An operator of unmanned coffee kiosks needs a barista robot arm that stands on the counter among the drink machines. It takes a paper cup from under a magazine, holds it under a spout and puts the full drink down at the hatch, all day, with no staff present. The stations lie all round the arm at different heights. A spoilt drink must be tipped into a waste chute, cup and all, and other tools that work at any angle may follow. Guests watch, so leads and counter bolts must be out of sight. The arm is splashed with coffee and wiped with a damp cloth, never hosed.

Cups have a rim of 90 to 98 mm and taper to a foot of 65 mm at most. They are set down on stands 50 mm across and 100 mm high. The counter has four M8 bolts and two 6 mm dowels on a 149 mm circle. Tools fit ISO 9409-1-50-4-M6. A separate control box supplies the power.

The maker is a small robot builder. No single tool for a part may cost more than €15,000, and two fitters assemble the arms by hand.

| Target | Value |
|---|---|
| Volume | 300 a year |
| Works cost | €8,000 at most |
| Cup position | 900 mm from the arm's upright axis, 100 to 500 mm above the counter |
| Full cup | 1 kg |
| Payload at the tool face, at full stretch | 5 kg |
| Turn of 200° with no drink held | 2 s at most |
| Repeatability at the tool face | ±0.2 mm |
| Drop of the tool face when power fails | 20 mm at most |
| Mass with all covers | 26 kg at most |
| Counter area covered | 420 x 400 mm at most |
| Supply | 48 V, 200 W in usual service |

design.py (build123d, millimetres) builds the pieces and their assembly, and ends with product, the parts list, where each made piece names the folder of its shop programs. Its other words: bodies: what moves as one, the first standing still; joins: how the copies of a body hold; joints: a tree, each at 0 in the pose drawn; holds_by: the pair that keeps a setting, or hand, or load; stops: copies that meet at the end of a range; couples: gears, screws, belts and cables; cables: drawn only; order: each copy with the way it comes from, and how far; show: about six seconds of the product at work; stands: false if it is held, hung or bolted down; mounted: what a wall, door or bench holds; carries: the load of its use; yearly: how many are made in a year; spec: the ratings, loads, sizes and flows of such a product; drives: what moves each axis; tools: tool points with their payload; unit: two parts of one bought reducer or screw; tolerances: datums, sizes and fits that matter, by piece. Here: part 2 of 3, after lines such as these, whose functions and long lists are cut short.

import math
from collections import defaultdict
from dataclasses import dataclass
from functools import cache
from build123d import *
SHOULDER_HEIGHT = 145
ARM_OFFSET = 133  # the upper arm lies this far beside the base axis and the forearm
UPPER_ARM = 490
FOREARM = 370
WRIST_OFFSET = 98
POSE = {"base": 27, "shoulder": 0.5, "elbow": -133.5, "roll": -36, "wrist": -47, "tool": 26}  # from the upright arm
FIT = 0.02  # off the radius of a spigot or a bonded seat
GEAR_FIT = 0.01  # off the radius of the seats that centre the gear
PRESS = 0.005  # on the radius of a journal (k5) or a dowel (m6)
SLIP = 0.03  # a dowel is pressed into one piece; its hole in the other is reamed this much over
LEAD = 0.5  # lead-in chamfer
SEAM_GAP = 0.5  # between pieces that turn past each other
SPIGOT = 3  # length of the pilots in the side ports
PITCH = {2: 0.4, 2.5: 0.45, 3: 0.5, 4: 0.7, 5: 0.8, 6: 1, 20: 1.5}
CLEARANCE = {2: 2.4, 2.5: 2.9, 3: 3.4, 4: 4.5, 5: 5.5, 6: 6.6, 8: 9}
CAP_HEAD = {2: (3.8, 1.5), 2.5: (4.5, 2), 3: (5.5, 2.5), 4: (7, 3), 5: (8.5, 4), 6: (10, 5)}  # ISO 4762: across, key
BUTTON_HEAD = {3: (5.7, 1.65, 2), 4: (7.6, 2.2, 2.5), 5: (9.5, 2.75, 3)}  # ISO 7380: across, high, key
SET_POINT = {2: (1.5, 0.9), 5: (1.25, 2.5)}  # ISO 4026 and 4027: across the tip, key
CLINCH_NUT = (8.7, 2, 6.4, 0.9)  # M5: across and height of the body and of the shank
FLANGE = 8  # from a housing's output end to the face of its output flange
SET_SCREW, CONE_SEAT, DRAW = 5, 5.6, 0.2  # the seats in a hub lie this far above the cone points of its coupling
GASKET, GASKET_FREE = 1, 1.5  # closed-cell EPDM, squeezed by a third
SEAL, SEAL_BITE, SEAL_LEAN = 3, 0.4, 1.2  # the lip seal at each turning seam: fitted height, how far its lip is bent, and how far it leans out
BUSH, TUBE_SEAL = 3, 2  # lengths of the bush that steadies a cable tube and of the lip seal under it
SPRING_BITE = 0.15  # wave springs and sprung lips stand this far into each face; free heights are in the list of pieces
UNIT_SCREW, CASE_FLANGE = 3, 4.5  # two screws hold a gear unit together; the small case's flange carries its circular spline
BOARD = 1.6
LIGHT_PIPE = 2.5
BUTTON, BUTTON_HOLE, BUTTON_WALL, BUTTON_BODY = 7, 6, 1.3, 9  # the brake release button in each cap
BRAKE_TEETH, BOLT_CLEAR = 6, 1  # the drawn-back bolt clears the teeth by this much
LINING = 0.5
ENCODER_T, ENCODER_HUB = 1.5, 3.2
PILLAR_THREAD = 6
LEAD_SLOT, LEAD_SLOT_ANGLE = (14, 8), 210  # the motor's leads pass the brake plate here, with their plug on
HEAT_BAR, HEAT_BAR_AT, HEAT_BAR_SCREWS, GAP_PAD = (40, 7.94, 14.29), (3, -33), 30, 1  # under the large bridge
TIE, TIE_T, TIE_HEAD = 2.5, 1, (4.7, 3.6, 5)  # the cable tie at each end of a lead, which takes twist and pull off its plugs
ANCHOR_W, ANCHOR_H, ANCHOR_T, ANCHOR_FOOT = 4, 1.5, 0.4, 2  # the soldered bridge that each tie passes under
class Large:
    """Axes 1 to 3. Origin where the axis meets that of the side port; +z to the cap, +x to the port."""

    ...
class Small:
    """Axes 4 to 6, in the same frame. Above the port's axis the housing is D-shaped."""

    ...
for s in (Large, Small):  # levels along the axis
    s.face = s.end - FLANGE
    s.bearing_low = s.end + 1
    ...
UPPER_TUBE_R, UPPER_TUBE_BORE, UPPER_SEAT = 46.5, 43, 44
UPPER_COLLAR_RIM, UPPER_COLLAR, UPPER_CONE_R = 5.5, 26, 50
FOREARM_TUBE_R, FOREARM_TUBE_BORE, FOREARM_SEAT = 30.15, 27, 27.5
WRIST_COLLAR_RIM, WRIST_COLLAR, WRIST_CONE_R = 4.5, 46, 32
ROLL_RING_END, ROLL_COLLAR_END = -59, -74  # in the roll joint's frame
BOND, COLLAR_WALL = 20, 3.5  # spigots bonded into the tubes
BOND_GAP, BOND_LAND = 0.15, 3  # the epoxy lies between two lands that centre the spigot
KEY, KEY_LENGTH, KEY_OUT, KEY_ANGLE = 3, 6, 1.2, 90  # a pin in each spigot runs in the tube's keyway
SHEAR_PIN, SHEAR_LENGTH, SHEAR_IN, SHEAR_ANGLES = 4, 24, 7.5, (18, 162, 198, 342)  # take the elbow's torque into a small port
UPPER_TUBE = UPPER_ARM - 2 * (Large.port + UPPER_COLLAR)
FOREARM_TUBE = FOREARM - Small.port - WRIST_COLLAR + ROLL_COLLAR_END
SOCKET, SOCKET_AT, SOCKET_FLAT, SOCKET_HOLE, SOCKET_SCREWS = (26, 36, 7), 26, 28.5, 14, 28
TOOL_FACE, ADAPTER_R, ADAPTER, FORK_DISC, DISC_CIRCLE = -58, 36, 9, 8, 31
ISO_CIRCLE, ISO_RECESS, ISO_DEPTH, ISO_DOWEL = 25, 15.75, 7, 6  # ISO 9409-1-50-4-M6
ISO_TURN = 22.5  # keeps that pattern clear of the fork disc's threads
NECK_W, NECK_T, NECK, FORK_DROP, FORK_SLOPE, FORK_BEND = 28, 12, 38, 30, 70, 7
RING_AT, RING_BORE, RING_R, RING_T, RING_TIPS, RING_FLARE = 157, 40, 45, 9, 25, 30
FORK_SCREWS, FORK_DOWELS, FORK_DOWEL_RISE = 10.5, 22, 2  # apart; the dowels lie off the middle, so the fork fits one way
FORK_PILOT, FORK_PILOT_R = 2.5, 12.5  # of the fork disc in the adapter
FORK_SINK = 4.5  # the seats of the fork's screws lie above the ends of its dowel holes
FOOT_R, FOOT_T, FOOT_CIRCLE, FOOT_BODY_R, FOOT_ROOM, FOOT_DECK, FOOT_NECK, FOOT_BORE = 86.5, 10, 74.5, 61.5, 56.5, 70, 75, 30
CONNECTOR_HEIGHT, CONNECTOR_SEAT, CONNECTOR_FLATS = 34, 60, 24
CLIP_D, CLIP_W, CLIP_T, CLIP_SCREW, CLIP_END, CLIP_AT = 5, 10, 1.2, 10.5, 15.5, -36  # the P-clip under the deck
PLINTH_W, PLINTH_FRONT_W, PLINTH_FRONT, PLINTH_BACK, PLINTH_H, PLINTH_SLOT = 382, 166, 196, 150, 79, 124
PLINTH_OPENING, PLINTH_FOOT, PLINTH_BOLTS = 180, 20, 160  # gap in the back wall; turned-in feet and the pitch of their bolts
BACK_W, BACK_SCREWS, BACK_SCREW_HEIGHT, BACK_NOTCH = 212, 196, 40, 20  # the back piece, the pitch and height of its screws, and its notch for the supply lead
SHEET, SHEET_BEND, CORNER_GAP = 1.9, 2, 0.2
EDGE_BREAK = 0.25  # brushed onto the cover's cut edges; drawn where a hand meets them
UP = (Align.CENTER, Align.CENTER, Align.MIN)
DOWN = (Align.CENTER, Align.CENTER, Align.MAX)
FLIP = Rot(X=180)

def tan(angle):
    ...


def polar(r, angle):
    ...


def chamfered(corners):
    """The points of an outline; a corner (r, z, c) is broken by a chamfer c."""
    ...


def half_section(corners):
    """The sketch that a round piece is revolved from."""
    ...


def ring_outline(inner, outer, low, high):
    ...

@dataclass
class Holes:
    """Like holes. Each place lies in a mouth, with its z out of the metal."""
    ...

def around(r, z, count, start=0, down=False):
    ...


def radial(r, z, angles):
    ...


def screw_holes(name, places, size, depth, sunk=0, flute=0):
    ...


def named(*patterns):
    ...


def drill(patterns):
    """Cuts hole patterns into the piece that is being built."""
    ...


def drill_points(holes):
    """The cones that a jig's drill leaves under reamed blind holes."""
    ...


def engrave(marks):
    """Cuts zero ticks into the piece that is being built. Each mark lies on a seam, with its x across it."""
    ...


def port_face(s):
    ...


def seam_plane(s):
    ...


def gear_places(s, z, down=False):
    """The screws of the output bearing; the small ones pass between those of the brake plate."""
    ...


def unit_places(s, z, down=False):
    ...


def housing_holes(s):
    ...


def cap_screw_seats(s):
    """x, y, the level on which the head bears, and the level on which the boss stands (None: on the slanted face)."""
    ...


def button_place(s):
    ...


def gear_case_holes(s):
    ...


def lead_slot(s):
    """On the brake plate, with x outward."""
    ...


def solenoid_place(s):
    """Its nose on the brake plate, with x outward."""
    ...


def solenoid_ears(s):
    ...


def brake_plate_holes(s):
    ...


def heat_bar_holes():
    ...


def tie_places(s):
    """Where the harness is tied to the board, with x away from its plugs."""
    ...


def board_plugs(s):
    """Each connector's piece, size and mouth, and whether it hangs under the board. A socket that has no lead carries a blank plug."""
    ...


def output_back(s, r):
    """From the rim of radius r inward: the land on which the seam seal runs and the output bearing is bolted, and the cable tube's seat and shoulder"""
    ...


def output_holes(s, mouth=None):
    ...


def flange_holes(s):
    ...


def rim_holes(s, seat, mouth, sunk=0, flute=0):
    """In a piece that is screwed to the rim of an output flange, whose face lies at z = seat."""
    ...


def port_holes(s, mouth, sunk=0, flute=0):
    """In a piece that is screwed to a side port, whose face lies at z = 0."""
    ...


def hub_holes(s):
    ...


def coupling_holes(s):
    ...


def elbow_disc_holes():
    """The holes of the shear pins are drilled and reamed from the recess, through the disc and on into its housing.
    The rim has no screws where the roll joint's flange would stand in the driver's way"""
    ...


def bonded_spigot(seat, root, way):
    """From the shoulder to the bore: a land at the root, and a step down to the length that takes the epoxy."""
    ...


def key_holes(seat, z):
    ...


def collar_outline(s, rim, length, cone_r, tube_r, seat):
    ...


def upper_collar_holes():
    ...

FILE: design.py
def wrist_collar_outline():
    return collar_outline(Small, WRIST_COLLAR_RIM, WRIST_COLLAR, WRIST_CONE_R, FOREARM_TUBE_R, FOREARM_SEAT)


def socket_place():
    """On the wrist collar's flat, with z outward and y along the forearm."""
    return Plane((-SOCKET_FLAT, 0, SOCKET_AT), x_dir=(0, -1, 0), z_dir=(-1, 0, 0)).location


def wrist_collar_holes():
    return port_holes(Small, WRIST_COLLAR_RIM, 1.8, WRIST_COLLAR - WRIST_COLLAR_RIM) | key_holes(FOREARM_SEAT, WRIST_COLLAR + BOND / 2) | named(
        Holes("socket", [socket_place()], SOCKET_HOLE, 6, through=True),
        Holes("socket screws", [socket_place() * Pos(0, side * SOCKET_SCREWS / 2) for side in (1, -1)], 2.5, 4.6, "tap", through=True))


def make_wrist_collar():
    with BuildPart() as collar:
        revolve(half_section(wrist_collar_outline()), Axis.Z)
        with Locations(socket_place()):
            Box(2 * Small.r, SOCKET[1] + 0.4, SOCKET[2], align=UP, mode=Mode.SUBTRACT)
        drill(wrist_collar_holes())
    return collar.part


def roll_collar_outline():
    s = Small
    return [*bonded_spigot(FOREARM_SEAT, ROLL_COLLAR_END, -1)[::-1], (FOREARM_TUBE_R, ROLL_COLLAR_END, 0.3), (FOREARM_TUBE_R + 0.85, ROLL_RING_END),
            (s.r, ROLL_RING_END, LEAD), (s.r, s.end - SEAM_GAP, 0.3), (s.flange_r, s.end - SEAM_GAP, 0.3), (s.flange_r, s.face), (FOREARM_SEAT - COLLAR_WALL, s.face, LEAD)]


def roll_collar_holes():
    return rim_holes(Small, Small.face, ROLL_RING_END, 4, ROLL_RING_END - ROLL_COLLAR_END) | key_holes(FOREARM_SEAT, ROLL_COLLAR_END - BOND / 2)


def roll_collar_marks():
    return radial(Small.r, Small.end - SEAM_GAP, [180])


def make_roll_collar():
    with BuildPart() as collar:
        revolve(half_section(roll_collar_outline()), Axis.Z)
        drill(roll_collar_holes())
        engrave(roll_collar_marks())
    return collar.part


def tube_outline(r, bore, seat, length):
    """Each seat ends in a narrower land for the spigot's tip."""
    step, deep = BOND - BOND_LAND, BOND + 1
    end = [(bore, deep), (seat - BOND_GAP, deep), (seat - BOND_GAP, step), (seat, step - LEAD), (seat, 0, LEAD), (r, 0, 0.3)]
    return end + [(x, length - z, *edge) for x, z, *edge in end[::-1]]


def keyway_depth(seat):
    """From the axis."""
    return seat + KEY_OUT + 0.2


def make_link_tube(outline, seat, length):
    """One keyway runs right through, so that the collars at both ends are clocked alike"""
    with BuildPart() as tube:
        revolve(half_section(outline), Axis.Z)
        Box(keyway_depth(seat), KEY + 2 * FIT, length, align=(Align.MIN, Align.CENTER, Align.MIN), mode=Mode.SUBTRACT)
    return tube.part


def upper_tube_outline():
    return tube_outline(UPPER_TUBE_R, UPPER_TUBE_BORE, UPPER_SEAT, UPPER_TUBE)


def forearm_tube_outline():
    return tube_outline(FOREARM_TUBE_R, FOREARM_TUBE_BORE, FOREARM_SEAT, FOREARM_TUBE)


def make_upper_tube():
    return make_link_tube(upper_tube_outline(), UPPER_SEAT, UPPER_TUBE)


def make_forearm_tube():
    return make_link_tube(forearm_tube_outline(), FOREARM_SEAT, FOREARM_TUBE)


# ================================================================ tool
def tool_flange_outline():
    floor = TOOL_FACE + ISO_DEPTH
    return [(Small.tube_seat / 2, Small.face), (Small.tube_seat / 2, floor, 0.3), (ISO_RECESS, floor), (ISO_RECESS, TOOL_FACE, LEAD), (Small.r, TOOL_FACE, LEAD), *output_back(Small, Small.r)]


def tool_flange_holes():
    return output_holes(Small, TOOL_FACE + ISO_DEPTH) | named(
        Holes("tool", around(ISO_CIRCLE, TOOL_FACE, 4, ISO_TURN, down=True), 6, 11, "tap"),
        Holes("tool dowel", around(ISO_CIRCLE, TOOL_FACE, 1, ISO_TURN + 45, down=True), ISO_DOWEL, 6, "ream"))


def tool_flange_marks():
    return radial(Small.r, Small.end - SEAM_GAP, [270])


def make_tool_flange():
    """Its face is that of ISO 9409-1-50-4-M6."""
    with BuildPart() as flange:
        revolve(half_section(tool_flange_outline()), Axis.Z)
        drill(tool_flange_holes())
        engrave(tool_flange_marks())
    return flange.part


def adapter_outline():
    low, pilot = TOOL_FACE - ADAPTER, ISO_RECESS - FIT
    return [(FORK_PILOT_R, low, LEAD), (ADAPTER_R, low, LEAD), (ADAPTER_R, TOOL_FACE, LEAD), (pilot, TOOL_FACE), (pilot, TOOL_FACE + SPIGOT, LEAD), (FORK_PILOT_R, TOOL_FACE + SPIGOT)]


def adapter_holes():
    low = TOOL_FACE - ADAPTER
    return named(
        screw_holes("tool", around(ISO_CIRCLE, low, 4, ISO_TURN, down=True), 6, ADAPTER, 6.2),
        Holes("disc", around(DISC_CIRCLE, low, 4, 45, down=True), 4, ADAPTER, "tap", through=True),
        Holes("disc dowel", around(ISO_CIRCLE, low, 1, ISO_TURN + 135, down=True), Small.dowel, Small.dowel_in, "ream"),
        Holes("tool dowel", around(ISO_CIRCLE, TOOL_FACE, 1, ISO_TURN + 45), ISO_DOWEL + SLIP, 4.3, "ream"))


def make_adapter_plate():
    with BuildPart() as plate:
        revolve(half_section(adapter_outline()), Axis.Z)
        drill(adapter_holes())
    return plate.part


def fork_disc_outline():
    pilot, top = FORK_PILOT_R - FIT, FORK_DISC + FORK_PILOT
    return [(0, 0), (ADAPTER_R, 0, LEAD), (ADAPTER_R, FORK_DISC, LEAD), (pilot, FORK_DISC), (pilot, top, LEAD), (0, top)]


def fork_disc_holes():
    return named(
        screw_holes("disc", around(DISC_CIRCLE, 0, 4, 45, down=True), 4, FORK_DISC, 4.3),
        screw_holes("fork", around(FORK_SCREWS / 2, FORK_DISC + FORK_PILOT, 2), 5, FORK_DISC + FORK_PILOT, FORK_SINK),
        Holes("disc dowel", around(ISO_CIRCLE, FORK_DISC, 1, ISO_TURN + 135), Small.dowel + SLIP, Small.dowel_out + 0.3, "ream"),
        Holes("fork dowels", [Pos(side * FORK_DOWELS / 2, -FORK_DOWEL_RISE) * FLIP for side in (1, -1)], Small.dowel, Small.dowel_in, "ream"))


def make_fork_disc():
    with BuildPart() as disc:
        revolve(half_section(fork_disc_outline()), Axis.Z)
        drill(fork_disc_holes())
    return disc.part


def fork_lines():
    """The upper and the lower edge of the fork from the side: x out from the disc, z up from the tool axis."""
    top, far, run = NECK_T / 2, RING_AT + RING_R, FORK_DROP / tan(FORK_SLOPE)
    knee, under = NECK - NECK_T * tan(FORK_SLOPE / 2), top - FORK_DROP - RING_T
    return ([(0, top), (NECK, top), (NECK + run, top - FORK_DROP), (far, top - FORK_DROP)],
            [(0, -top), (knee, -top), (knee + (-top - under) / tan(FORK_SLOPE), under), (far, under)])


def fork_plan():
    with BuildSketch() as plan:
        Rectangle(RING_AT, NECK_W, align=(Align.MIN, Align.CENTER))
        with Locations((RING_AT, 0)):
            Circle(RING_R)
        fillet(plan.vertices().filter_by(lambda v: 0 < v.X < RING_AT), RING_FLARE)
        with Locations((RING_AT, 0)):
            Circle(RING_BORE, mode=Mode.SUBTRACT)
        split(bisect_by=Plane.YZ.offset(RING_AT + RING_TIPS), keep=Keep.BOTTOM)
    return plan.sketch


def fork_holes():
    return named(
        Holes("fork", [Pos(0, side * FORK_SCREWS / 2) * Rot(Y=-90) for side in (1, -1)], 5, 11, "tap"),
        Holes("fork dowels", [Pos(0, side * FORK_DOWELS / 2, FORK_DOWEL_RISE) * Rot(Y=-90) for side in (1, -1)], Small.dowel + SLIP, Small.dowel_out + 0.3, "ream"))


def make_cup_fork():
    upper, lower = fork_lines()
    with BuildPart() as fork:
        with BuildSketch(Plane.XZ) as side:
            with BuildLine():
                Polyline(*lower, *upper[::-1], close=True)
            make_face()
            fillet(side.vertices().filter_by(lambda v: 1 < v.X < RING_AT), FORK_BEND)
        extrude(amount=RING_R + 1, both=True)
        extrude(fork_plan(), amount=2 * FORK_DROP, both=True, mode=Mode.INTERSECT)
        drill(fork_holes())
        drill_points(fork_holes()["fork dowels"])
    return fork.part


# ================================================================ foot and plinth
def foot_outline():
    seat, top = SHOULDER_HEIGHT + Large.face, SHOULDER_HEIGHT + Large.end - SEAM_GAP
    return [(FOOT_ROOM, 0, LEAD), (FOOT_R, 0, LEAD), (FOOT_R, FOOT_T, 1), (FOOT_BODY_R, FOOT_T, 3), (FOOT_BODY_R, FOOT_NECK, 1), (Large.r, FOOT_NECK), (Large.r, top, 0.3),
            (Large.flange_r, top, LEAD), (Large.flange_r, seat), (FOOT_BORE, seat, LEAD), (FOOT_BORE, FOOT_DECK, LEAD), (FOOT_ROOM, FOOT_DECK)]


def p_clip_place():
    return Pos(0, CLIP_AT, FOOT_DECK) * FLIP


def foot_holes():
    return rim_holes(Large, SHOULDER_HEIGHT + Large.face, FOOT_DECK) | named(
        screw_holes("counter", around(FOOT_CIRCLE, 0, 4, 45, down=True), 8, FOOT_T),
        Holes("counter dowels", around(FOOT_CIRCLE, 0, 2, down=True), 6, FOOT_T, "ream", through=True),
        Holes("clip", [p_clip_place() * Pos(X=CLIP_SCREW)], 4, SHOULDER_HEIGHT + Large.face - FOOT_DECK, "tap", through=True),
        Holes("connector", radial(FOOT_BODY_R, CONNECTOR_HEIGHT, [90]), 20, 6.5, "tap", through=True, sink=(27, FOOT_BODY_R - CONNECTOR_SEAT)))


def foot_marks():
    return radial(Large.r, SHOULDER_HEIGHT + Large.end - SEAM_GAP, [90])


def make_foot():
    with BuildPart() as foot:
        revolve(half_section(foot_outline()), Axis.Z)
        drill(foot_holes())
        engrave(foot_marks())
    return foot.part


def plinth_corners():
    """Of the flat top: from the opening in the back, round the right side and the front, to the opening again."""
    inset = SHEET + SHEET_BEND
    side, front, back = PLINTH_W / 2 - inset, PLINTH_FRONT - inset, PLINTH_BACK - inset
    bevel = (PLINTH_W - PLINTH_FRONT_W) / 2 - inset * (1 - tan(22.5))
    right = [(PLINTH_OPENING / 2, back), (side, back), (side, bevel - front), (side - bevel, -front)]
    return right + [(-x, y) for x, y in right[::-1]]


def plinth_walls():
    """For each wall: a frame on the floor under the start of its fold (x along it, y outward), the fold's length,
    how far the wall runs past each end to close the corner, and whether it has a foot."""
    corners = [Vector(*corner) for corner in plinth_corners()]
    runs = [b - a for a, b in zip(corners, corners[1:])]
    laps = [0, *[SHEET_BEND * tan(a.get_angle(b) / 2) for a, b in zip(runs, runs[1:])], 0]
    return [(Plane(a + run.normalized() * CORNER_GAP, x_dir=run).location, run.length - 2 * CORNER_GAP, laps[k:k + 2], run.X == 0) for k, (a, run) in enumerate(zip(corners, runs))]


def plinth_top():
    with BuildSketch() as top:
        Polygon(*plinth_corners()[-2:0:-1], align=None)
        Circle(PLINTH_SLOT / 2, mode=Mode.SUBTRACT)
        Rectangle(PLINTH_SLOT, PLINTH_BACK, align=(Align.CENTER, Align.MIN), mode=Mode.SUBTRACT)
    return top.sketch


def plinth_nuts(length):
    """In a wall's foot. They take screws from under the counter"""
    return [Pos((length + side * PLINTH_BOLTS) / 2, -PLINTH_FOOT / 2, SHEET) for side in (1, -1)]


def plinth_wall(length, laps, footed):
    outer = SHEET + SHEET_BEND
    low, high = outer * footed, PLINTH_H - outer
    with BuildPart() as wall:
        for level, quarter in [(high, Align.MIN)] + [(low, Align.MAX)] * footed:
            with BuildSketch(Plane.YZ), Locations((0, level)):
                Circle(outer)
                Circle(SHEET_BEND, mode=Mode.SUBTRACT)
                Rectangle(outer, outer, align=(Align.MIN, quarter), mode=Mode.INTERSECT)
            extrude(amount=length)
        chamfer(wall.edges().filter_by(GeomType.CIRCLE), EDGE_BREAK)
        with BuildSketch(Plane.XY.offset(low)) as plan:
            with Locations((-laps[0], SHEET_BEND)):
                Rectangle(length + sum(laps), SHEET, align=Align.MIN)
            chamfer(plan.vertices(), EDGE_BREAK)
        extrude(amount=high - low)
        if footed:
            Box(length, PLINTH_FOOT, SHEET, align=(Align.MIN, Align.MAX, Align.MIN))
            with Locations(*plinth_nuts(length)):
                Cylinder(CLINCH_NUT[2] / 2, SHEET, align=DOWN, mode=Mode.SUBTRACT)
    return wall.part


def back_holes():
    """In the back piece, whose wall lies against the cover's from behind."""
    return named(screw_holes("back", [Pos(side * BACK_SCREWS / 2, PLINTH_BACK + SHEET, BACK_SCREW_HEIGHT) * Rot(X=-90) for side in (1, -1)], 5, SHEET))


def back_nuts():
    """On the inside of the cover's back wall."""
    return [seat * Pos(Z=-2 * SHEET) * FLIP for seat in back_holes()["back"].seats]


def make_plinth_back():
    """Folded; it lies on the cover and closes its slot and its back wall once the supply lead is plugged in."""
    fold, r = PLINTH_BACK - SHEET_BEND, PLINTH_SLOT / 2
    with BuildPart() as back:
        with Locations((0, 0, PLINTH_H)):
            Box(BACK_W, fold, SHEET, align=(Align.CENTER, Align.MIN, Align.MIN))
        chamfer([*back.edges().filter_by(Axis.Y), *back.edges().filter_by(Axis.X).group_by(Axis.Y)[0]], EDGE_BREAK)
        with Locations((0, 0, PLINTH_H + SHEET)):
            Cylinder(r, SHEET, align=DOWN, mode=Mode.SUBTRACT)
            Cone(r, r + EDGE_BREAK, EDGE_BREAK, align=DOWN, mode=Mode.SUBTRACT)
        add(Pos(-BACK_W / 2, fold, SHEET) * plinth_wall(BACK_W, (0, 0), False))
        with BuildSketch(Plane.XZ.offset(-PLINTH_BACK)):
            Rectangle(BACK_NOTCH, CONNECTOR_HEIGHT, align=(Align.CENTER, Align.MIN))
            with Locations((0, CONNECTOR_HEIGHT)):
                Circle(BACK_NOTCH / 2)
        extrude(amount=2 * SHEET, both=True, mode=Mode.SUBTRACT)
        drill(back_holes())
    return back.part


def make_plinth_cover():
    """Folded from one sheet."""
    with BuildPart() as cover:
        extrude(Pos(Z=PLINTH_H - SHEET) * plinth_top(), amount=SHEET)
        for frame, *sizes in plinth_walls():
            add(frame * plinth_wall(*sizes))
        slot = [edge for edge in cover.edges().filter_by(Plane.XY) if abs(edge.center().X) < PLINTH_OPENING / 2 and edge.center().Y > -PLINTH_SLOT]
        chamfer(slot, EDGE_BREAK)
        with Locations(*back_nuts()):
            Cylinder(CLINCH_NUT[2] / 2, SHEET, align=DOWN, mode=Mode.SUBTRACT)
    return cover.part


# ================================================================ bought parts
@cache
def make_cap_screw(d, length):
    head, key = CAP_HEAD[d]
    with BuildPart() as screw:
        revolve(half_section([(0, -length), (d / 2, -length, 0.12 * d), (d / 2, 0), (head / 2, 0), (head / 2, d, 0.1 * d), (0, d)]), Axis.Z)
        with BuildSketch(Plane.XY.offset(d)):
            RegularPolygon(key / 2, 6, major_radius=False)
        extrude(amount=-0.55 * d, mode=Mode.SUBTRACT)
    return screw.part


@cache
def make_button_screw(d, length):
    head, high, key = BUTTON_HEAD[d]
    with BuildPart() as screw:
        revolve(half_section([(0, -length), (d / 2, -length, 0.12 * d), (d / 2, 0), (head / 2, 0), (head / 2, 0.15 * high), (0.455 * head, 0.4 * high), (0.62 * key, high), (0, high)]), Axis.Z)
        with BuildSketch(Plane.XY.offset(high)):
            RegularPolygon(key / 2, 6, major_radius=False)
        extrude(amount=-0.65 * high, mode=Mode.SUBTRACT)
    return screw.part


def make_set_screw(d, length):
    tip, key = SET_POINT[d]
    with BuildPart() as screw:
        revolve(half_section([(0, -length), (d / 2, -length, (d - tip) / 2), (d / 2, 0), (0, 0)]), Axis.Z)
        with BuildSketch():
            RegularPolygon(key / 2, 6, major_radius=False)
        extrude(amount=-0.4 * d, mode=Mode.SUBTRACT)
    return screw.part


def make_clinch_nut():
    body, high, shank, deep = CLINCH_NUT
    with BuildPart() as nut:
        Cylinder(body / 2, high, align=UP)
        Cylinder(shank / 2, deep, align=DOWN)
        Hole(5 / 2)
    return nut.part


def make_dowel(d, length):
    with BuildPart() as dowel:
        revolve(half_section([(0, 0), (d / 2 + PRESS, 0, 0.1 * d), (d / 2 + PRESS, length, 0.1 * d), (0, length)]), Axis.Z)
    return dowel.part


def roller_track(s, play):
    """The row of crossed rollers as a ridge of the inner ring, or with play its groove in the outer"""
    r, mid, half = s.roller_r + play, s.cup_low - s.bearing_w / 2 + 1, 0.7 * s.roller
    return [(r, mid - half), (r + half, mid), (r, mid + half)]


def output_ring_holes(s):
    between = 180 / s.out_screws
    return named(
        Holes("output", around(s.out_circle, s.bearing_low, s.out_screws, down=True), s.out_screw, s.out_screw + 3, "tap", through=True),
        Holes("flexspline", around(s.boss_circle, s.cup_low, s.boss_screws, between), s.boss_screw, s.boss_length - s.boss_t + 1.6, "tap", through=True),
        Holes("output dowel", around(s.out_circle, s.bearing_low, 1, between, down=True), s.dowel, s.dowel_in))


def make_output_inner_ring(s):
    """A collar on its back centres the flexspline's boss."""
    collar = [(s.boss_r + 2, s.cup_low), (s.boss_r + 2, s.cup_low + 1.5), (s.boss_r, s.cup_low + 1.5, 0.3), (s.boss_r, s.cup_low)]
    with BuildPart() as ring:
        revolve(half_section([(s.bearing_bore, s.bearing_low + 2.5), (s.pilot_r, s.bearing_low + 2.5), (s.pilot_r, s.bearing_low, 0.3), (s.roller_r, s.bearing_low),
                              *roller_track(s, 0), (s.roller_r, s.cup_low), *collar, (s.bearing_bore, s.cup_low)]), Axis.Z)
        drill(output_ring_holes(s))
    return ring.part


def outer_ring_holes(s):
    return named(
        screw_holes("gear", gear_places(s, s.bearing_low + 1, down=True), s.screw, s.bearing_w, s.gear_sink),
        screw_holes("unit", unit_places(s, s.bearing_low + 1, down=True), UNIT_SCREW, s.bearing_w, s.gear_sink))


def make_output_outer_ring(s):
    play, low = 0.08, s.bearing_low + 1
    with BuildPart() as ring:
        revolve(half_section([(s.bearing_r - GEAR_FIT, s.cup_low, LEAD), (s.bearing_r - GEAR_FIT, low, LEAD), (s.roller_r + play, low), *roller_track(s, play), (s.roller_r + play, s.cup_low)]), Axis.Z)
        drill(outer_ring_holes(s))
    return ring.part


def spline_holes(s):
    if s is Small:
        return named(Holes("spline", around(s.spline_circle, s.spline_low, s.spline_screws, down=True), s.screw, s.spline_w, "tap", through=True))
    return named(
        screw_holes("gear", gear_places(s, s.spline_low, down=True), s.screw, s.spline_w),
        Holes("unit", unit_places(s, s.spline_low, down=True), UNIT_SCREW, s.spline_w, "tap", through=True))


def make_circular_spline(s):
    with BuildPart() as ring:
        revolve(half_section([(s.pitch_r + 0.1, s.spline_low), (s.spline_r - GEAR_FIT, s.spline_low, LEAD), (s.spline_r - GEAR_FIT, s.web_low, LEAD), (s.pitch_r + 0.1, s.web_low)]), Axis.Z)
        drill(spline_holes(s))
    return ring.part


def flexspline_holes(s):
    return named(screw_holes("flexspline", around(s.boss_circle, s.cup_low + s.boss_t, s.boss_screws, 180 / s.out_screws), s.boss_screw, s.boss_t))


def make_flexspline(s):
    teeth, wall, boss, low, floor = s.pitch_r - 0.1, s.pitch_r - 0.4, s.boss_r - GEAR_FIT, s.cup_low, s.cup_low + 2
    with BuildPart() as cup:
        revolve(half_section([(s.bearing_bore, low), (boss, low), (boss, floor), (wall, floor, 1.5), (wall, s.spline_low - 0.5), (teeth, s.spline_low), (teeth, s.web_low - 0.3),
                              (wall - 0.6, s.web_low - 0.3), (wall - 0.6, floor + 0.6, 1.2), (boss, floor + 0.6), (boss, low + s.boss_t), (s.bearing_bore, low + s.boss_t)]), Axis.Z)
        drill(flexspline_holes(s))
    return cup.part


def wave_generator_holes(s):
    return named(screw_holes("shaft", around(s.wave_circle, s.spline_low, s.wave_screws, down=True), s.wave_screw, s.wave_web))


def make_wave_generator(s):
    """With its thin bearing; the few tenths of its ellipse are left out"""
    r, high, hub, race = s.pitch_r - 1.15, s.web_low - 0.5, s.ball_inner - 0.1, 0.06 * s.pitch_r
    with BuildPart() as plug:
        revolve(half_section([(s.shaft_bore, s.spline_low), (r, s.spline_low, LEAD), (r, high), (r - race, high), (r - race, high - race), (r - 3 * race, high - race), (r - 3 * race, high),
                              (hub, high), (hub, s.front_bearing), (s.journal + PRESS + GEAR_FIT, s.front_bearing, 0.3), (s.journal + PRESS + GEAR_FIT, s.shaft_low), (s.shaft_bore, s.shaft_low)]), Axis.Z)
        drill(wave_generator_holes(s))
    return plug.part


def make_ball_bearing_ring(s, inner):
    """The row of balls is a bead on the inner ring"""
    ball, radii = (s.ball_outer - s.journal) / 4, (s.journal, s.ball_inner) if inner else (s.ball_inner + 0.2, s.ball_outer)
    with BuildPart() as ring:
        with BuildSketch(Plane.XZ):
            Polygon(*chamfered([(r, z, 0.3) if r in (s.journal, s.ball_outer) else (r, z) for r, z in ring_outline(*radii, 0, s.ball_w)]), align=None)
            with Locations(((s.journal + s.ball_outer) / 2, s.ball_w / 2)):
                Circle(ball if inner else ball + 0.08, mode=Mode.ADD if inner else Mode.SUBTRACT)
        revolve(axis=Axis.Z)
    return ring.part


def make_stator(s):
    with BuildPart() as stack:
        with BuildSketch(Plane.XY.offset(s.stack_low)):
            Circle(s.stator_r)
            Circle(s.gap_r, mode=Mode.SUBTRACT)
            with PolarLocations(s.gap_r, 18):
                Rectangle(2.4, 1.2, mode=Mode.SUBTRACT)
        extrude(amount=s.stack)
        chamfer(stack.edges().filter_by(GeomType.CIRCLE).group_by(SortBy.RADIUS)[-1], 0.3)
    return stack.part


def make_windings(s):
    inner, outer, edge, high = s.gap_r + 1.3, s.stator_r - s.rim, 0.3 * s.winding, s.stack_low + s.stack
    with BuildPart() as windings:
        for root, tip in ((s.stack_low, s.stack_low - s.winding), (high, s.winding_top)):
            revolve(half_section([(inner, root), (outer, root), (outer, tip, edge), (inner, tip, edge)]), Axis.Z)
            with Locations((0, 0, tip)), PolarLocations(s.winding_r, 18):
                Box(outer - inner + 2, 1, 1.5 * s.winding, mode=Mode.SUBTRACT)
    return windings.part


def make_magnet_rotor(s):
    with BuildPart() as rotor:
        with BuildSketch(Plane.XY.offset(s.magnet_low)):
            Circle(s.gap_r - 0.6)
            Circle(s.magnet_bore, mode=Mode.SUBTRACT)
            with PolarLocations(s.gap_r - 0.6, 16):
                Rectangle(4, 0.5, mode=Mode.SUBTRACT)
        extrude(amount=s.magnet_high - s.magnet_low)
    return rotor.part


def make_o_ring(s):
    with BuildPart() as ring:
        Torus((s.o_ring + s.cord) / 2, s.cord / 2)
    return ring.part


def make_seam_seal(s):
    """Pressed into the housing's mouth. Its lip leans outward onto the land of the output, at z = 0; bent, its tip lies 0.6 inside the land's edge."""
    inner, outer = s.seal[0], s.seal[1] + 2 * FIT
    with BuildPart() as ring:
        revolve(half_section([(inner, SEAL), (inner, SEAL / 2), (inner + SEAL_LEAN, -SEAL_BITE), (inner + SEAL_LEAN + 0.35, -0.1),
                              (inner + 0.75, SEAL / 2 - 0.2), (outer, SEAL / 2 - 0.2), (outer, SEAL, 0.3)]), Axis.Z)
    return ring.part


def make_tube_seal(s):
    """Its lips open toward the gear and keep the grease from brake and encoders. The spring between them is left out"""
    inner, outer = s.tube_d / 2 - SPRING_BITE, s.bush_seat + 2 * FIT
    with BuildPart() as ring:
        revolve(half_section([(inner, 0), (inner + 0.25, 0), ((inner + outer) / 2, 0.6 * TUBE_SEAL), (outer - 0.25, 0), (outer, 0), (outer, TUBE_SEAL), (inner + 0.3, TUBE_SEAL)]), Axis.Z)
    return ring.part


def make_preload_spring(s):
    """One turn with three waves."""
    thick = s.preload / 2
    wave = (s.preload - thick) / 2 + SPRING_BITE
    rims = [Edge.make_spline([(*polar(r, a), wave - SPRING_BITE + polar(wave, 3 * a)[0]) for a in range(0, 360, 10)], periodic=True) for r in (s.lip - 0.3, s.ball_outer - 0.2)]
    with BuildPart() as spring:
        extrude(Face.make_surface_from_curves(*rims), amount=thick, dir=(0, 0, 1))
    return spring.part


def make_clutch_spring(s):
    """Flat wire, wound crest to crest with three and a half waves a turn. It is squeezed by 4.7 (small: 3.2), so that 0.1 is 2% (3%) of its force."""
    span, run = s.clutch + 2 * SPRING_BITE, range(0, 360 * s.clutch_turns + 1, 12)

    def level(angle):
        """Between the crests of the turn below and of the turn above; the end turns lie on their seats."""
        low, high = (min(max((angle / 360 + side - 0.5) / s.clutch_turns, 0), 1) * span for side in (0, 1))
        return (low + high - s.clutch_t) / 2 + polar(max((high - low - s.clutch_t) / 2 - FIT / 2, 0), 3.5 * angle)[0]

    rims = [[(*polar(r, angle), level(angle) - SPRING_BITE) for angle in run] for r in (s.neck + 0.15, s.journal)]
    with BuildPart() as spring:
        extrude(Face.make_surface_from_curves(*[Edge.make_spline(rim, parameters=list(run)) for rim in rims]), amount=s.clutch_t, dir=(0, 0, 1))
    return spring.part


def make_friction_washer(s):
    with BuildPart() as washer:
        revolve(half_section(ring_outline(s.neck + 0.15, s.clutch_r, 0, LINING)), Axis.Z)
    return washer.part


def make_circlip(s):
    back = 0.65 * s.clip_lug
    with BuildPart() as clip:
        with BuildSketch():
            with Locations((0, 0.2 * back)):
                Circle(s.clip_groove + 0.8 * back)
            Rectangle(2.8 * s.clip_lug, s.clip_groove + 0.8 * s.clip_lug, align=(Align.CENTER, Align.MAX))
            Circle(s.clip_groove + s.clip_lug, mode=Mode.INTERSECT)
            Circle(s.clip_groove, mode=Mode.SUBTRACT)
            Rectangle(0.9 * s.clip_lug, 2 * s.neck, align=(Align.CENTER, Align.MAX), mode=Mode.SUBTRACT)
            with Locations(*[(side * 0.9 * s.clip_lug, -s.clip_groove - 0.3 * s.clip_lug) for side in (1, -1)]):
                Circle(0.22 * s.clip_lug, mode=Mode.SUBTRACT)
        extrude(amount=s.clip_t)
    return clip.part


def make_solenoid(s):
    """The frame with its coil; the spring inside it is left out"""
    long, wide, high = s.solenoid
    with BuildPart() as frame:
        Box(long, wide, high, align=(Align.MIN, Align.CENTER, Align.MIN))
        with BuildSketch():
            with Locations((solenoid_ears(s)[0].position.X, 0)):
                SlotCenterToCenter(2 * s.ear, 2.2 * s.solenoid_screw, rotation=90)
            with Locations(*solenoid_ears(s)):
                Circle(CLEARANCE[s.solenoid_screw] / 2, mode=Mode.SUBTRACT)
        extrude(amount=1.5)
        with Locations((0, 0, 0.45)):
            Box(long - 1.5, s.bolt[0] + 0.1, s.bolt[1] + 0.1, align=(Align.MIN, Align.CENTER, Align.MIN), mode=Mode.SUBTRACT)
        with Locations((long - 1.5, 0, 0.45)):  # room for the armature, whose stroke it limits
            Box(2 + s.stroke, s.bolt[0] + 2.2, s.bolt[1] + 0.1, align=(Align.MAX, Align.CENTER, Align.MIN), mode=Mode.SUBTRACT)
    return frame.part

def make_solenoid_bolt(s):
    """Drawn back, as it is with the power on."""
    tail = s.solenoid[0] - 1.5
    with BuildPart() as bolt:
        with Locations((tail, 0, 0.5)):
            Box(tail + s.solenoid_at - s.brake_tip - BOLT_CLEAR, *s.bolt, align=(Align.MAX, Align.CENTER, Align.MIN))
            Box(2, s.bolt[0] + 2, s.bolt[1], align=(Align.MAX, Align.CENTER, Align.MIN))
    return bolt.part


def make_motor_encoder_ring(s):
    with BuildPart() as ring:
        revolve(half_section(ring_outline(*s.motor_ring, s.encoder_top - ENCODER_T, s.encoder_top)), Axis.Z)
    return ring.part


def encoder_holes(s):
    return named(Holes("set screw", radial(s.tube_d / 2 + 2, s.encoder_top + ENCODER_HUB / 2, [180]), 2, 2.1, "tap", through=True))


def make_output_encoder_ring(s):
    """Its hub rises through the board, and a set screw holds it on the cable tube."""
    bore, hub, low = s.tube_d / 2 + FIT, s.tube_d / 2 + 2, s.encoder_top - ENCODER_T
    with BuildPart() as ring:
        revolve(half_section([(bore, low, 0.3), (s.output_ring, low), (s.output_ring, s.encoder_top), (hub, s.encoder_top), (hub, s.tube_high), (bore, s.tube_high)]), Axis.Z)
        drill(encoder_holes(s))
    return ring.part


def make_tube_grommet(s):
    bore = s.tube_bore / 2
    with BuildPart() as grommet:
        revolve(half_section([(bore - 0.6, -3), (bore + 0.2, -3, 0.3), (bore + 0.2, 0), (bore + 0.7, 0), (bore + 0.7, 0.5), (bore - 0.6, 0.5, 0.3)]), Axis.Z)
    return grommet.part


def make_lead_grommet(s):
    """Its collar stands higher than the brake ring and keeps the leads from the teeth. The slit that lets them in is left out"""
    sleeve, collar = s.plate_top - s.winding_top - 1, round(s.clutch_top - s.plate_top)
    with BuildPart() as grommet:
        for grown, low, high, mode in ((0.4, -sleeve, 0, Mode.ADD), (1.6, 0, collar, Mode.ADD), (-1.2, -sleeve, collar, Mode.SUBTRACT)):
            with BuildSketch(Plane.XY.offset(low)):
                SlotOverall(LEAD_SLOT[0] + grown, LEAD_SLOT[1] + grown, rotation=90)
            extrude(amount=high - low, mode=mode)
    return grommet.part


def make_tie_anchor(s):
    """A bridge across the wires' way, with a slot for the tie on each side of them."""
    with BuildPart() as anchor:
        with BuildSketch(Plane.YZ):
            Rectangle(s.bridge + 2 * ANCHOR_FOOT, ANCHOR_T, align=(Align.CENTER, Align.MIN))
            Rectangle(s.bridge, ANCHOR_H, align=(Align.CENTER, Align.MIN))
            Rectangle(s.bridge - 2 * ANCHOR_T, ANCHOR_H - ANCHOR_T, align=(Align.CENTER, Align.MIN), mode=Mode.SUBTRACT)
        extrude(amount=ANCHOR_W / 2, both=True)
        with GridLocations(0, s.bundle + TIE_T + 0.2, 1, 2):
            Box(TIE + 0.3, TIE_T + 0.2, ANCHOR_H, align=UP, mode=Mode.SUBTRACT)
    return anchor.part


def make_harness_tie(s):
    """Drawn round the three wires and the anchor's bridge, its tail cut off."""
    low, high = ANCHOR_H - ANCHOR_T, s.lane + ANCHOR_T
    with BuildPart() as tie:
        with BuildSketch(Plane.YZ), Locations((0, low + high / 2)):
            RectangleRounded(s.bundle + 2 * TIE_T, high + 2 * TIE_T, TIE_T)
            Rectangle(s.bundle, high, mode=Mode.SUBTRACT)
        extrude(amount=TIE / 2, both=True)
        with Locations((0, -s.bundle / 2, ANCHOR_H + 0.1)):
            Box(*TIE_HEAD, align=(Align.CENTER, Align.MAX, Align.MIN))
    return tie.part


def p_clip_holes():
    return named(screw_holes("clip", [Pos(CLIP_SCREW, 0, 2 * CLIP_T)], 4, 2 * CLIP_T))


def make_p_clip():
    """Drawn shut; the harness runs along y."""
    loop = CLIP_D / 2 + CLIP_T
    with BuildPart() as clip:
        with BuildSketch(Plane.XZ):
            Rectangle(CLIP_END, 2 * CLIP_T, align=Align.MIN)
            with Locations((0, loop)):
                Circle(loop)
                Circle(CLIP_D / 2, mode=Mode.SUBTRACT)
        extrude(amount=CLIP_W / 2, both=True)
        fillet(clip.edges().filter_by(Axis.Z).group_by(Axis.X)[-1], 0.4 * CLIP_W)
        drill(p_clip_holes())
    return clip.part


def make_gap_pad():
    with BuildPart() as pad:
        Box(*HEAT_BAR[:2], GAP_PAD, align=UP)
    return pad.part


def make_release_button():
    """Its flange lies on z = 0 and its barb springs out under the cap's wall. The contact under the boot is left out"""
    body, flange = BUTTON_HOLE / 2 - 0.05, BUTTON / 2
    with BuildPart() as button:
        revolve(half_section([(0, -BUTTON_BODY), (body, -BUTTON_BODY, LEAD), (body, -BUTTON_WALL - 1.5), (body + 0.4, -BUTTON_WALL), (body, -BUTTON_WALL), (body, 0),
                              (flange, 0), (flange, 0.7, 0.4), (0, 0.7)]), Axis.Z)
    return button.part


def make_pillar(s, high):
    pitch = PITCH[s.pillar_screw]
    with BuildPart() as pillar:
        Cylinder(0.59 * s.pillar_flats, high, align=UP)
        chamfer(pillar.edges().filter_by(GeomType.CIRCLE), 0.08 * s.pillar_flats)
        with BuildSketch():
            RegularPolygon(s.pillar_flats / 2, 6, major_radius=False, rotation=30)
        extrude(amount=high, mode=Mode.INTERSECT)
        with Locations((0, 0, high)):
            Cylinder(s.pillar_screw / 2, PILLAR_THREAD, align=DOWN, mode=Mode.SUBTRACT)
        Cylinder(s.pillar_screw / 2 - 0.65 * pitch, 1.5 * pitch, align=DOWN)
        with Locations((0, 0, -1.5 * pitch)):
            Cylinder(s.pillar_screw / 2, PILLAR_THREAD - 1.5 * pitch, align=DOWN)
        chamfer(pillar.edges().group_by(Axis.Z)[0], 0.6 * pitch)
    return pillar.part


def make_plug(size):
    """The wires leave at x = 0 toward +x. The keyed socket and the plug that pulls out of it are one solid"""
    long, wide, high = size
    with BuildPart() as plug:
        Box(long, wide - 1, high - 0.5, align=(Align.MAX, Align.CENTER, Align.MIN))
        with Locations((-0.4 * long, 0, 0)):
            Box(0.6 * long, wide, high, align=(Align.MAX, Align.CENTER, Align.MIN))
        chamfer(plug.edges().filter_by(Axis.X).group_by(Axis.Z)[-1].sort_by(Axis.Y)[0], 0.9)
    return plug.part


def make_light_pipe(s):
    """Sealed into the cap. It ends over a lamp of the board."""
    with BuildPart() as pipe:
        Cylinder(LIGHT_PIPE / 2 - 0.05, s.pipe_length, align=DOWN)
    return pipe.part


def make_base_connector():
    with BuildPart() as connector:
        revolve(half_section([(0, -8), (10, -8, 1), (10, 0), (11.5, 0), (11.5, 22, 1), (9.5, 22), (9.5, 10), (0, 10)]), Axis.Z)
        with BuildSketch():
            Circle(13)
            RegularPolygon(CONNECTOR_FLATS / 2, 6, major_radius=False, mode=Mode.INTERSECT)
        extrude(amount=7)
        with Locations((0, 0, 10)), PolarLocations(5.5, 8):
            Cylinder(1, 8, align=UP)
    return connector.part


def make_connector_nut():
    with BuildPart() as nut:
        with BuildSketch():
            RegularPolygon(CONNECTOR_FLATS / 2, 6, major_radius=False)
            Circle(10, mode=Mode.SUBTRACT)
        extrude(amount=-3)
    return nut.part


def socket_holes():
    return named(screw_holes("socket", [Pos(0, side * SOCKET_SCREWS / 2, SOCKET[2]) for side in (1, -1)], 2.5, SOCKET[2], 3))


def make_tool_socket():
    with BuildPart() as socket:
        with BuildSketch():
            RectangleRounded(*SOCKET[:2], 2)
        extrude(amount=SOCKET[2])
        chamfer(socket.edges().group_by(Axis.Z)[-1], 1)
        Cylinder(SOCKET_HOLE / 2 - 0.25, 7, align=DOWN)
        with Locations((0, 0, SOCKET[2])):
            Box(9, 17, 4, align=DOWN, mode=Mode.SUBTRACT)
        drill(socket_holes())
    return socket.part


# ================================================================ where the copies stand
AXES = list(POSE)
SIZE = dict(zip(AXES, [Large] * 3 + [Small] * 3))
LINKS = ["foot", "turret", "upper arm", "elbow link", "forearm", "wrist link", "tool"]

HOUSING = {"base": Pos(Z=SHOULDER_HEIGHT) * Rot(Z=180 + POSE["base"])}
HOUSING["shoulder"] = HOUSING["base"] * Pos(X=ARM_OFFSET) * Rot(Y=90) * Rot(Z=180 + POSE["shoulder"])
HOUSING["elbow"] = HOUSING["shoulder"] * Pos(X=UPPER_ARM) * Rot(Z=180)
HOUSING["roll"] = HOUSING["elbow"] * Rot(Z=POSE["elbow"]) * Pos(Z=-ARM_OFFSET) * Rot(Y=90) * Rot(Z=180)
HOUSING["wrist"] = HOUSING["roll"] * Rot(Z=POSE["roll"]) * Pos(Z=-FOREARM) * Rot(Y=-90)
HOUSING["tool"] = HOUSING["wrist"] * Rot(Z=POSE["wrist"]) * Pos(Z=-WRIST_OFFSET) * Rot(Y=90) * Rot(Z=180)
PORT = {axis: HOUSING[axis] * port_face(SIZE[axis]) for axis in AXES}
OUTPUT = {
    "base": Pos(Z=SHOULDER_HEIGHT),
    "shoulder": PORT["base"] * Pos(Z=ARM_OFFSET - Large.port),
    "elbow": PORT["roll"] * Pos(Z=ARM_OFFSET - Small.port),
    "roll": PORT["wrist"] * Pos(Z=FOREARM - Small.port),
    "wrist": PORT["tool"] * Pos(Z=WRIST_OFFSET - Small.port),
    "tool": HOUSING["tool"] * Rot(Z=POSE["tool"]),
}
FORK_DISC_AT = OUTPUT["tool"] * Pos(Z=TOOL_FACE - ADAPTER - FORK_DISC)
FORK_AT = FORK_DISC_AT * Plane((0, 0, 0), x_dir=(0, 0, -1), z_dir=(0, -1, 0)).location
HOUSING_TURNS = ("base", "shoulder")  # these two turn on their outputs, the others turn theirs
HOUSING_LINK = {axis: LINKS[k + (axis in HOUSING_TURNS)] for k, axis in enumerate(AXES)}
OUTPUT_LINK = {axis: LINKS[k + (axis not in HOUSING_TURNS)] for k, axis in enumerate(AXES)}
OUTPUT_PIECE = dict(zip(AXES, ["Large flange", "Shoulder hub", "Large flange", "Roll flange", "Wrist hub", "Tool flange"]))

places, bodies, joins = defaultdict(list), {link: [] for link in LINKS}, []


def point(frame, x=0, y=0, z=0):
    return [round(v, 3) for v in (frame * Pos(x, y, z)).position]


def way(frame, x=0, y=0, z=0):
    return [round(v, 6) for v in ((frame * Pos(x, y, z)).position - frame.position).normalized()]


def put(piece, body, place):
    """Adds a copy and gives its name."""
    places[piece].append(place)
    name = f"{piece}-{len(places[piece])}"
    bodies.setdefault(body, []).append(name)
    return name


def step(names, frame, side, travel):
    """An assembly step from the frame's +z (side 1) or -z (side -1)."""
    return {"put": [names] if isinstance(names, str) else names, "from": way(frame, z=side), "travel": travel}


def screws(size, length, body, frame, holes, head="Screw", travel=0):
    """Fills a hole pattern with screws and gives their assembly step."""
    names = [put(f"{head} M{size}x{length}", body, frame * seat) for seat in holes.seats]
    return step(names, frame * holes.places[0], 1, travel or length + (holes.sink[1] if holes.sink else 0))


def screws_round(size, length, body, frame, holes, head="Screw"):
    """Screws that stand round a limb: each is brought in from the side and then driven home."""
    ring = screws(size, length, body, frame, holes, head)
    lift = [(ring["travel"] + LEAD) * v for v in ring["from"]]
    return [{"put": [name], "path": [lift, [40 * v for v in way(frame, seat.position.X, seat.position.Y)]]} for name, seat in zip(ring["put"], holes.seats)]


def dowel(holes, length, holder, body, frame, kind="Dowel"):
    """Presses dowels into a piece."""
    names = [put(f"{kind} {holes.d}x{length:g}", body, frame * place * Pos(Z=-holes.depth)) for place in holes.places]
    joins.extend([name, holder, "press"] for name in names)
    return step(names, frame * holes.places[0], 1, length)


def plug_place(s, name):
    *_, mouth, under = board_plugs(s)[name]
    return Pos(Z=s.board_low + (0 if under else BOARD)) * mouth * (FLIP if under else Pos())


def tie_place(s, name):
    return Pos(Z=s.board_low + BOARD) * tie_places(s)[name]


def joint_module(axis):
    """Places a joint without its cap. Gives the names of its chief copies, and its steps as a group."""
    s, at, out, fixed, driven, rotor = SIZE[axis], HOUSING[axis], OUTPUT[axis], HOUSING_LINK[axis], OUTPUT_LINK[axis], f"{axis} rotor"
    far, pin = s.top - s.face, s.dowel_in + s.dowel_out

    def part(piece, body, place):
        return put(f"{s.name} {piece}", body, place)

    housing, stator, windings = part("housing", fixed, at), part("stator", fixed, at), part("windings", fixed, at)
    shaft, magnets, generator = part("rotor shaft", rotor, at), part("magnet rotor", rotor, at), part("wave generator", rotor, at)
    front, rear = ([part("ball bearing inner", rotor, at * Pos(Z=z)), part("ball bearing outer", fixed, at * Pos(Z=z))] for z in (s.front_bearing, s.rear_bearing))
    plate, plate_holes = part("brake plate", fixed, at), brake_plate_holes(s)
    inner, outer, flexspline = part("output bearing inner", driven, out), part("output bearing outer", fixed, at), part("flexspline", driven, out)
    flange, tube, bush = put(OUTPUT_PIECE[axis], driven, out), part("cable tube", driven, out), part("tube bush", rotor, at)
    grommets = [part("tube grommet", driven, out * Pos(Z=s.face) * FLIP), part("tube grommet", driven, out * Pos(Z=s.tube_high))]
    seam_seal, tube_seal = part("seam seal", fixed, at * Pos(Z=s.bearing_low)), part("tube seal", rotor, at * Pos(Z=s.shaft_high - BUSH - TUBE_SEAL))
    lead_grommet = part("lead grommet", fixed, at * lead_slot(s))
    brake_ring, clip = part("brake ring", f"{axis} brake ring", at * Pos(Z=s.brake_low)), part("circlip", rotor, at * Pos(Z=s.clip_low))
    linings = [part("friction washer", rotor, at * Pos(Z=z - LINING)) for z in (s.brake_low, s.clutch_top)]
    clutch = [part("clutch spring", rotor, at * Pos(Z=s.neck_low)), part("thrust washer", rotor, at * Pos(Z=s.thrust_low)), linings[0], brake_ring, linings[1]]
    solenoid, bolt = part("solenoid", fixed, at * solenoid_place(s)), part("solenoid bolt", f"{axis} brake bolt", at * solenoid_place(s))
    clutch_hub, motor_ring, output_ring = part("clutch hub", rotor, at), part("motor encoder ring", rotor, at), part("output encoder ring", driven, at)
    board = part("drive board", fixed, at * Pos(Z=s.board_low))
    anchors = {name: part("tie anchor", fixed, at * tie_place(s, name)) for name in tie_places(s)}
    upper_plugs, lower_plugs = [], []
    for name, (piece, _, _, under) in board_plugs(s).items():
        (lower_plugs if under else upper_plugs).append(put("Bus terminator" if (axis, name) == ("tool", "axis signal") else piece, fixed, at * plug_place(s, name)))
    posts = [at * Pos(x, y, s.board_low + BOARD) for x, y in s.pillars]
    board_fixings = [put("Cap pillar", fixed, p) for p in posts] if s is Large else [put("Screw M2.5x6", fixed, p) for p in posts[1:]]
    joins.extend([[stator, housing, "glue"], [magnets, shaft, "glue"], [front[0], shaft, "press"], [rear[0], shaft, "press"], [bush, shaft, "press"],
                  [front[1], housing, "glue"],  # retaining compound: it takes the wave generator's thrust both ways, in a warm housing too
                  [tube, flange, "glue"], [motor_ring, clutch_hub, "glue"], [clip, shaft, "snap"], [lead_grommet, plate, "press"],
                  [seam_seal, housing, "press"], [tube_seal, shaft, "press"],
                  *[[grommet, tube, "press"] for grommet in grommets], *[[plug, board, "solder"] for plug in (*upper_plugs, *lower_plugs, *anchors.values())]])
    case, spline, cooling = part("gear case", fixed, at), part("circular spline", fixed, at), []
    if s is Small:
        meshing = [{"group": f"{axis} spline", "steps": [{"put": [case]}, step(spline, at, 1, far), screws(s.screw, 10, fixed, at, gear_case_holes(s)["spline"], travel=far)]},
                   step(f"@{axis} spline", at, 1, far)]
    else:
        meshing = [step(case, at, 1, far), step(spline, at, 1, far)]
        bar = at * Pos(*HEAT_BAR_AT, s.plate_top)
        cooling = [step(put("Heat bar", fixed, bar), at, 1, far), screws(3, 14, fixed, bar, heat_bar_holes()["plate"], travel=far),
                   step(put("Gap pad", fixed, bar * Pos(Z=HEAT_BAR[2])), at, 1, far)]
        joins.append([*cooling[2]["put"], *cooling[0]["put"], "glue"])
    hub_dowels = [dowel(hub_holes(s)["hub dowels"], pin, flange, driven, out)] if axis in ("shoulder", "wrist") else []  # while the bare hub lies on the anvil
    steps = [
        {"put": [housing]},
        step([stator, windings], at, 1, far),
        {"group": f"{axis} rotor", "steps": [{"put": [shaft]}, step(magnets, at, 1, far), step(front, at, -1, far), step(rear, at, 1, far)]},
        step(f"@{axis} rotor", at, 1, far),
        step(part("preload spring", fixed, at * Pos(Z=s.rear_bearing + s.ball_w)), at, 1, far),
        step(plate, at, 1, far),
        screws(s.screw, s.plate_length, fixed, at, plate_holes["plate"]),
        step(lead_grommet, at, 1, far),
        step(generator, at, -1, far),
        screws(s.wave_screw, s.wave_length, rotor, at, wave_generator_holes(s)["shaft"]),
        step(part("O-ring", fixed, at * Pos(Z=s.web_low + 0.4 * s.cord)), at, -1, far),
        # The splines are meshed in view on the bench. The unit then goes onto the wave generator while the rotor is turned slowly;
        # an even torque at the rotor shows that the mesh is concentric.
        {"group": f"{axis} gear unit", "steps": [
            {"put": [inner, outer]},
            step(flexspline, at, 1, far),
            screws(s.boss_screw, s.boss_length, driven, out, flexspline_holes(s)["flexspline"]),
            dowel(output_ring_holes(s)["output dowel"], pin, inner, driven, out),
            *meshing,
            screws(UNIT_SCREW, s.unit_length, fixed, at, outer_ring_holes(s)["unit"])]},
        step(f"@{axis} gear unit", at, -1, far),
        screws(s.screw, s.gear_length, fixed, at, outer_ring_holes(s)["gear"]),
        step(seam_seal, at, -1, far),
        {"group": f"{axis} flange", "steps": [{"put": [flange]}, *hub_dowels, step(tube, at, 1, 20), step(grommets[0], at, -1, 20)]},
        step(f"@{axis} flange", at, -1, far),
        screws(s.out_screw, s.out_length, driven, out, output_holes(s)["output"]),
        step(tube_seal, at, 1, far),
        step(bush, at, 1, far),
        *[step(name, at, 1, far) for name in clutch],
        step([solenoid, bolt], at, 1, far),
        step([put(f"Screw M{s.solenoid_screw}x6", fixed, at * p * Pos(Z=1.5)) for p in plate_holes["solenoid"].places], at, 1, far),
        {"group": f"{axis} clutch hub", "steps": [{"put": [clutch_hub]}, step(motor_ring, at, 1, 10)]},
        step(f"@{axis} clutch hub", at, 1, far),
        step(clip, at, 1, far),
        step(output_ring, at, 1, far),
        screws(2, 2, driven, at, encoder_holes(s)["set screw"], "Set screw", travel=5),
        *cooling,
        step(grommets[1], at, 1, far),
        step([part("pillar", fixed, at * p) for p in plate_holes["pillars"].places], at, 1, far),
        {"group": f"{axis} board", "steps": [{"put": [board]}, step([*upper_plugs, *anchors.values()], at, 1, 10), step(lower_plugs, at, -1, 10)]},
        step(f"@{axis} board", at, 1, far),
        step(board_fixings, at, 1, far),
    ]
    if axis in ("base", "elbow", "roll"):
        steps.append(dowel(flange_holes(s)["rim dowel"], pin, flange, driven, out))
    steps.append(dowel(housing_holes(s)["port dowel"], pin, housing, fixed, at))
    names = {"housing": housing, "stator": stator, "magnets": magnets, "generator": generator, "flexspline": flexspline, "solenoid": solenoid, "bolt": bolt,
             "clutch": [linings[0], brake_ring], "anchors": anchors}
    return names, {"group": f"{axis} joint", "steps": steps}


def couple(piece, port_axis):
    """The steps before and after two joints meet at a coupling ring."""
    s, at, body = SIZE[port_axis], PORT[port_axis], HOUSING_LINK[port_axis]
    holes = coupling_holes(s)
    before = [step(put(f"{piece} coupling", body, at), at, 1, 20), screws(s.screw, 10, body, at, holes["port"])]
    head = s.hub_r - CONE_SEAT / 2 + DRAW + SET_POINT[SET_SCREW][0] / 2 + s.radial_length
    after = [step(put(f"Cone point screw M{SET_SCREW}x{s.radial_length}", body, at * seat), at * seat, 1, s.r - s.hub_r + 10)
             for seat in radial(head, (FLANGE - SEAM_GAP) / 2, s.radial_angles)]
    # The band is a closed ring that is stretched over the joint and rolled into its step
    return before, after + [{"put": [put(f"{piece} band", body, at)], "in_place": "wound"}]


def tie_harness(axis, anchors):
    """Once its plugs are in. No lead leaves the last joint."""
    s, steps = SIZE[axis], []
    for name, anchor in anchors.items():
        if (axis, name) != ("tool", "axis"):
            tie = put(f"{s.name} harness tie", HOUSING_LINK[axis], HOUSING[axis] * tie_place(s, name))
            joins.append([tie, anchor, "tie"])
            steps.append({"put": [tie], "in_place": "tied"})
    return steps


def close_cap(axis):
    s, at, body = SIZE[axis], HOUSING[axis], HOUSING_LINK[axis]
    cap, pipes = put(f"{s.name} cap", body, at), [put(f"{s.name} light pipe", body, at * Pos(x, y, s.top)) for x, y in s.pipes]
    button = put("Release button", body, at * button_place(s))
    joins.extend([[button, cap, "snap"], *[[pipe, cap, "glue"] for pipe in pipes]])
    size = "Screw M3x8" if s is Large else "Screw M2.5x10"
    return [step(put(f"{s.name} gasket", body, at * seam_plane(s).offset((GASKET - GASKET_FREE) / 2).location), at, 1, 50),
            {"group": f"{axis} cap", "steps": [{"put": [cap]}, step(pipes, at, 1, 5), step(button, at, 1, 12)]},
            step(f"@{axis} cap", at, 1, 50),
            step([put(size, body, at * Pos(x, y, seat)) for x, y, seat, _ in cap_screw_seats(s)], at, 1, 25)]


def build_arm():
    """Places every copy, from the foot outward. Gives the chief copies of each joint and the order of assembly."""
    modules = {axis: joint_module(axis) for axis in AXES}
    shoulder_before, shoulder_after = couple("Shoulder", "base")
    wrist_before, wrist_after = couple("Wrist", "tool")
    low, high, wrist, tool = PORT["shoulder"], PORT["elbow"], PORT["wrist"], OUTPUT["tool"]
    upper = [put("Upper tube", "upper arm", low * Pos(Z=UPPER_COLLAR) * Rot(Z=KEY_ANGLE)), put("Upper collar", "upper arm", low), put("Upper collar", "upper arm", high)]
    fore = [put("Forearm tube", "forearm", wrist * Pos(Z=WRIST_COLLAR) * Rot(Z=KEY_ANGLE)), put("Wrist collar", "forearm", wrist), put("Roll collar", "forearm", OUTPUT["roll"])]
    joins.extend([collar, tube, "glue"] for tube, *collars in (upper, fore) for collar in collars)  # structural epoxy
    keyed = [{"group": f"keyed {collar}", "steps": [{"put": [collar]}, dowel(holes["key"], KEY_LENGTH, collar, body, frame)]} for collar, holes, body, frame in (
        (upper[1], upper_collar_holes(), "upper arm", low), (upper[2], upper_collar_holes(), "upper arm", high),
        (fore[1], wrist_collar_holes(), "forearm", wrist), (fore[2], roll_collar_holes(), "forearm", OUTPUT["roll"]))]
    clinch_nuts = [{"put": [put("Clinch nut", "foot", frame * place)], "path": [[0, 0, 3], [PLINTH_FOOT * v for v in way(frame, y=-1)], [0, 0, -15]]}
                   for frame, length, _, footed in plinth_walls() if footed for place in plinth_nuts(length)]
    clinch_nuts += [{"put": [put("Clinch nut", "foot", place)], "path": [[0, -3, 0], [0, 0, -60]]} for place in back_nuts()]
    joins.extend([*each["put"], "Plinth cover-1", "press"] for each in clinch_nuts)
    connector, socket = foot_holes()["connector"].seats[0], wrist * socket_place()
    nut = connector * Pos(Z=math.sqrt(FOOT_ROOM ** 2 - (CONNECTOR_FLATS / 2) ** 2) - CONNECTOR_SEAT)
    order = [
        *[group for _, group in modules.values()],
        *keyed,
        {"group": "base", "steps": [
            {"put": [put("Foot", "foot", Pos())]},
            step("@base joint", Pos(), 1, 30),
            screws(4, 16, "foot", Pos(), foot_holes()["rim"], travel=FOOT_DECK + 20),
            step(put("Base connector", "foot", connector), connector, 1, 20),
            {"put": [put("Connector nut", "foot", nut)], "path": [[0, -20, 0], [0, 0, -FOOT_DECK]]},
            step(put("Harness clip", "foot", p_clip_place()), Pos(), -1, FOOT_DECK + 20),
            screws(4, 10, "foot", p_clip_place(), p_clip_holes()["clip"], "Button screw", travel=FOOT_DECK + 20)]},
        {"put": ["@base"]},
        *shoulder_before, step("@shoulder joint", PORT["base"], 1, 30), *shoulder_after,
        {"group": "upper tube", "steps": [{"put": upper[:1]}, step(f"@keyed {upper[1]}", low, -1, 30), step(f"@keyed {upper[2]}", low, 1, 30)]},
        step("@upper tube", low, 1, 20),
        *screws_round(4, 10, "upper arm", low, upper_collar_holes()["port"], "Button screw"),
        step("@elbow joint", low, 1, 20),
        *screws_round(4, 10, "upper arm", high, upper_collar_holes()["port"], "Button screw"),
        {"group": "elbow link", "steps": [
            {"put": [put("Elbow disc", "elbow link", PORT["roll"])]},
            step("@roll joint", PORT["roll"], -1, 20),
            screws(3, 14, "elbow link", PORT["roll"], elbow_disc_holes()["port"]),
            dowel(housing_holes(Small)["shear pins"], SHEAR_LENGTH, modules["roll"][0]["housing"], "elbow link", HOUSING["roll"], "Hardened dowel")]},
        step("@elbow link", PORT["roll"], -1, 20),
        *screws_round(4, 16, "elbow link", PORT["roll"], elbow_disc_holes()["rim"]),
        {"group": "forearm tube", "steps": [{"put": fore[:1]}, step(f"@keyed {fore[1]}", wrist, -1, 30), step(f"@keyed {fore[2]}", wrist, 1, 30)]},
        step("@forearm tube", wrist, -1, 20),
        *screws_round(3, 12, "forearm", OUTPUT["roll"], roll_collar_holes()["rim"], "Button screw"),
        step("@wrist joint", wrist, -1, 20),
        *screws_round(3, 8, "forearm", wrist, wrist_collar_holes()["port"], "Button screw"),
        step(put("Tool socket", "forearm", socket), socket, 1, 20),
        screws(2.5, 8, "forearm", socket, socket_holes()["socket"]),
        {"group": "wrist link", "steps": [{"put": ["@tool joint"]}, *wrist_before]},
        step("@wrist link", PORT["tool"], -1, 20), *wrist_after,
        *[each for axis in AXES for each in tie_harness(axis, modules[axis][0]["anchors"]) + close_cap(axis)],
        dowel(tool_flange_holes()["tool dowel"], 10, "Tool flange-1", "tool", tool),
        step(put("Adapter plate", "tool", tool), tool, -1, 20),
        screws(6, 12, "tool", tool, adapter_holes()["tool"]),
        dowel(adapter_holes()["disc dowel"], 6, "Adapter plate-1", "tool", tool),
        {"group": "fork", "steps": [
            {"put": [put("Fork disc", "tool", FORK_DISC_AT)]},
            dowel(fork_disc_holes()["fork dowels"], 6, "Fork disc-1", "tool", FORK_DISC_AT),
            step(put("Cup fork", "tool", FORK_AT), tool, -1, 20),
            screws(5, 16, "tool", FORK_DISC_AT, fork_disc_holes()["fork"])]},
        step("@fork", tool, -1, 20),
        screws(4, 10, "tool", FORK_DISC_AT, fork_disc_holes()["disc"]),
        {"group": "plinth", "steps": [{"put": [put("Plinth cover", "foot", Pos())]}, *clinch_nuts]},
        {"put": ["@plinth"], "from": [0, -1, 0], "travel": 260},
        {"put": [put("Plinth back", "foot", Pos())], "from": [0, 1, 0], "travel": 160},
        screws(5, 8, "foot", Pos(), back_holes()["back"], "Button screw"),
    ]
    return {axis: names for axis, (names, _) in modules.items()}, order


CHIEF, ORDER = build_arm()


def copies(piece, shape):
    return [place * shape for place in places[piece]]


# ================================================================ wiring
SIGNAL_CABLE = 2  # four cores of 0.08 mm2; the power wires have 2.5 mm2 up to the elbow and 0.75 beyond, all finely stranded in PTFE
HARNESS = {-1: "red plastic", 0: "black plastic", 1: "blue plastic"}  # lanes of 48 V, 0 V and the signal cable, which lie loose side by side
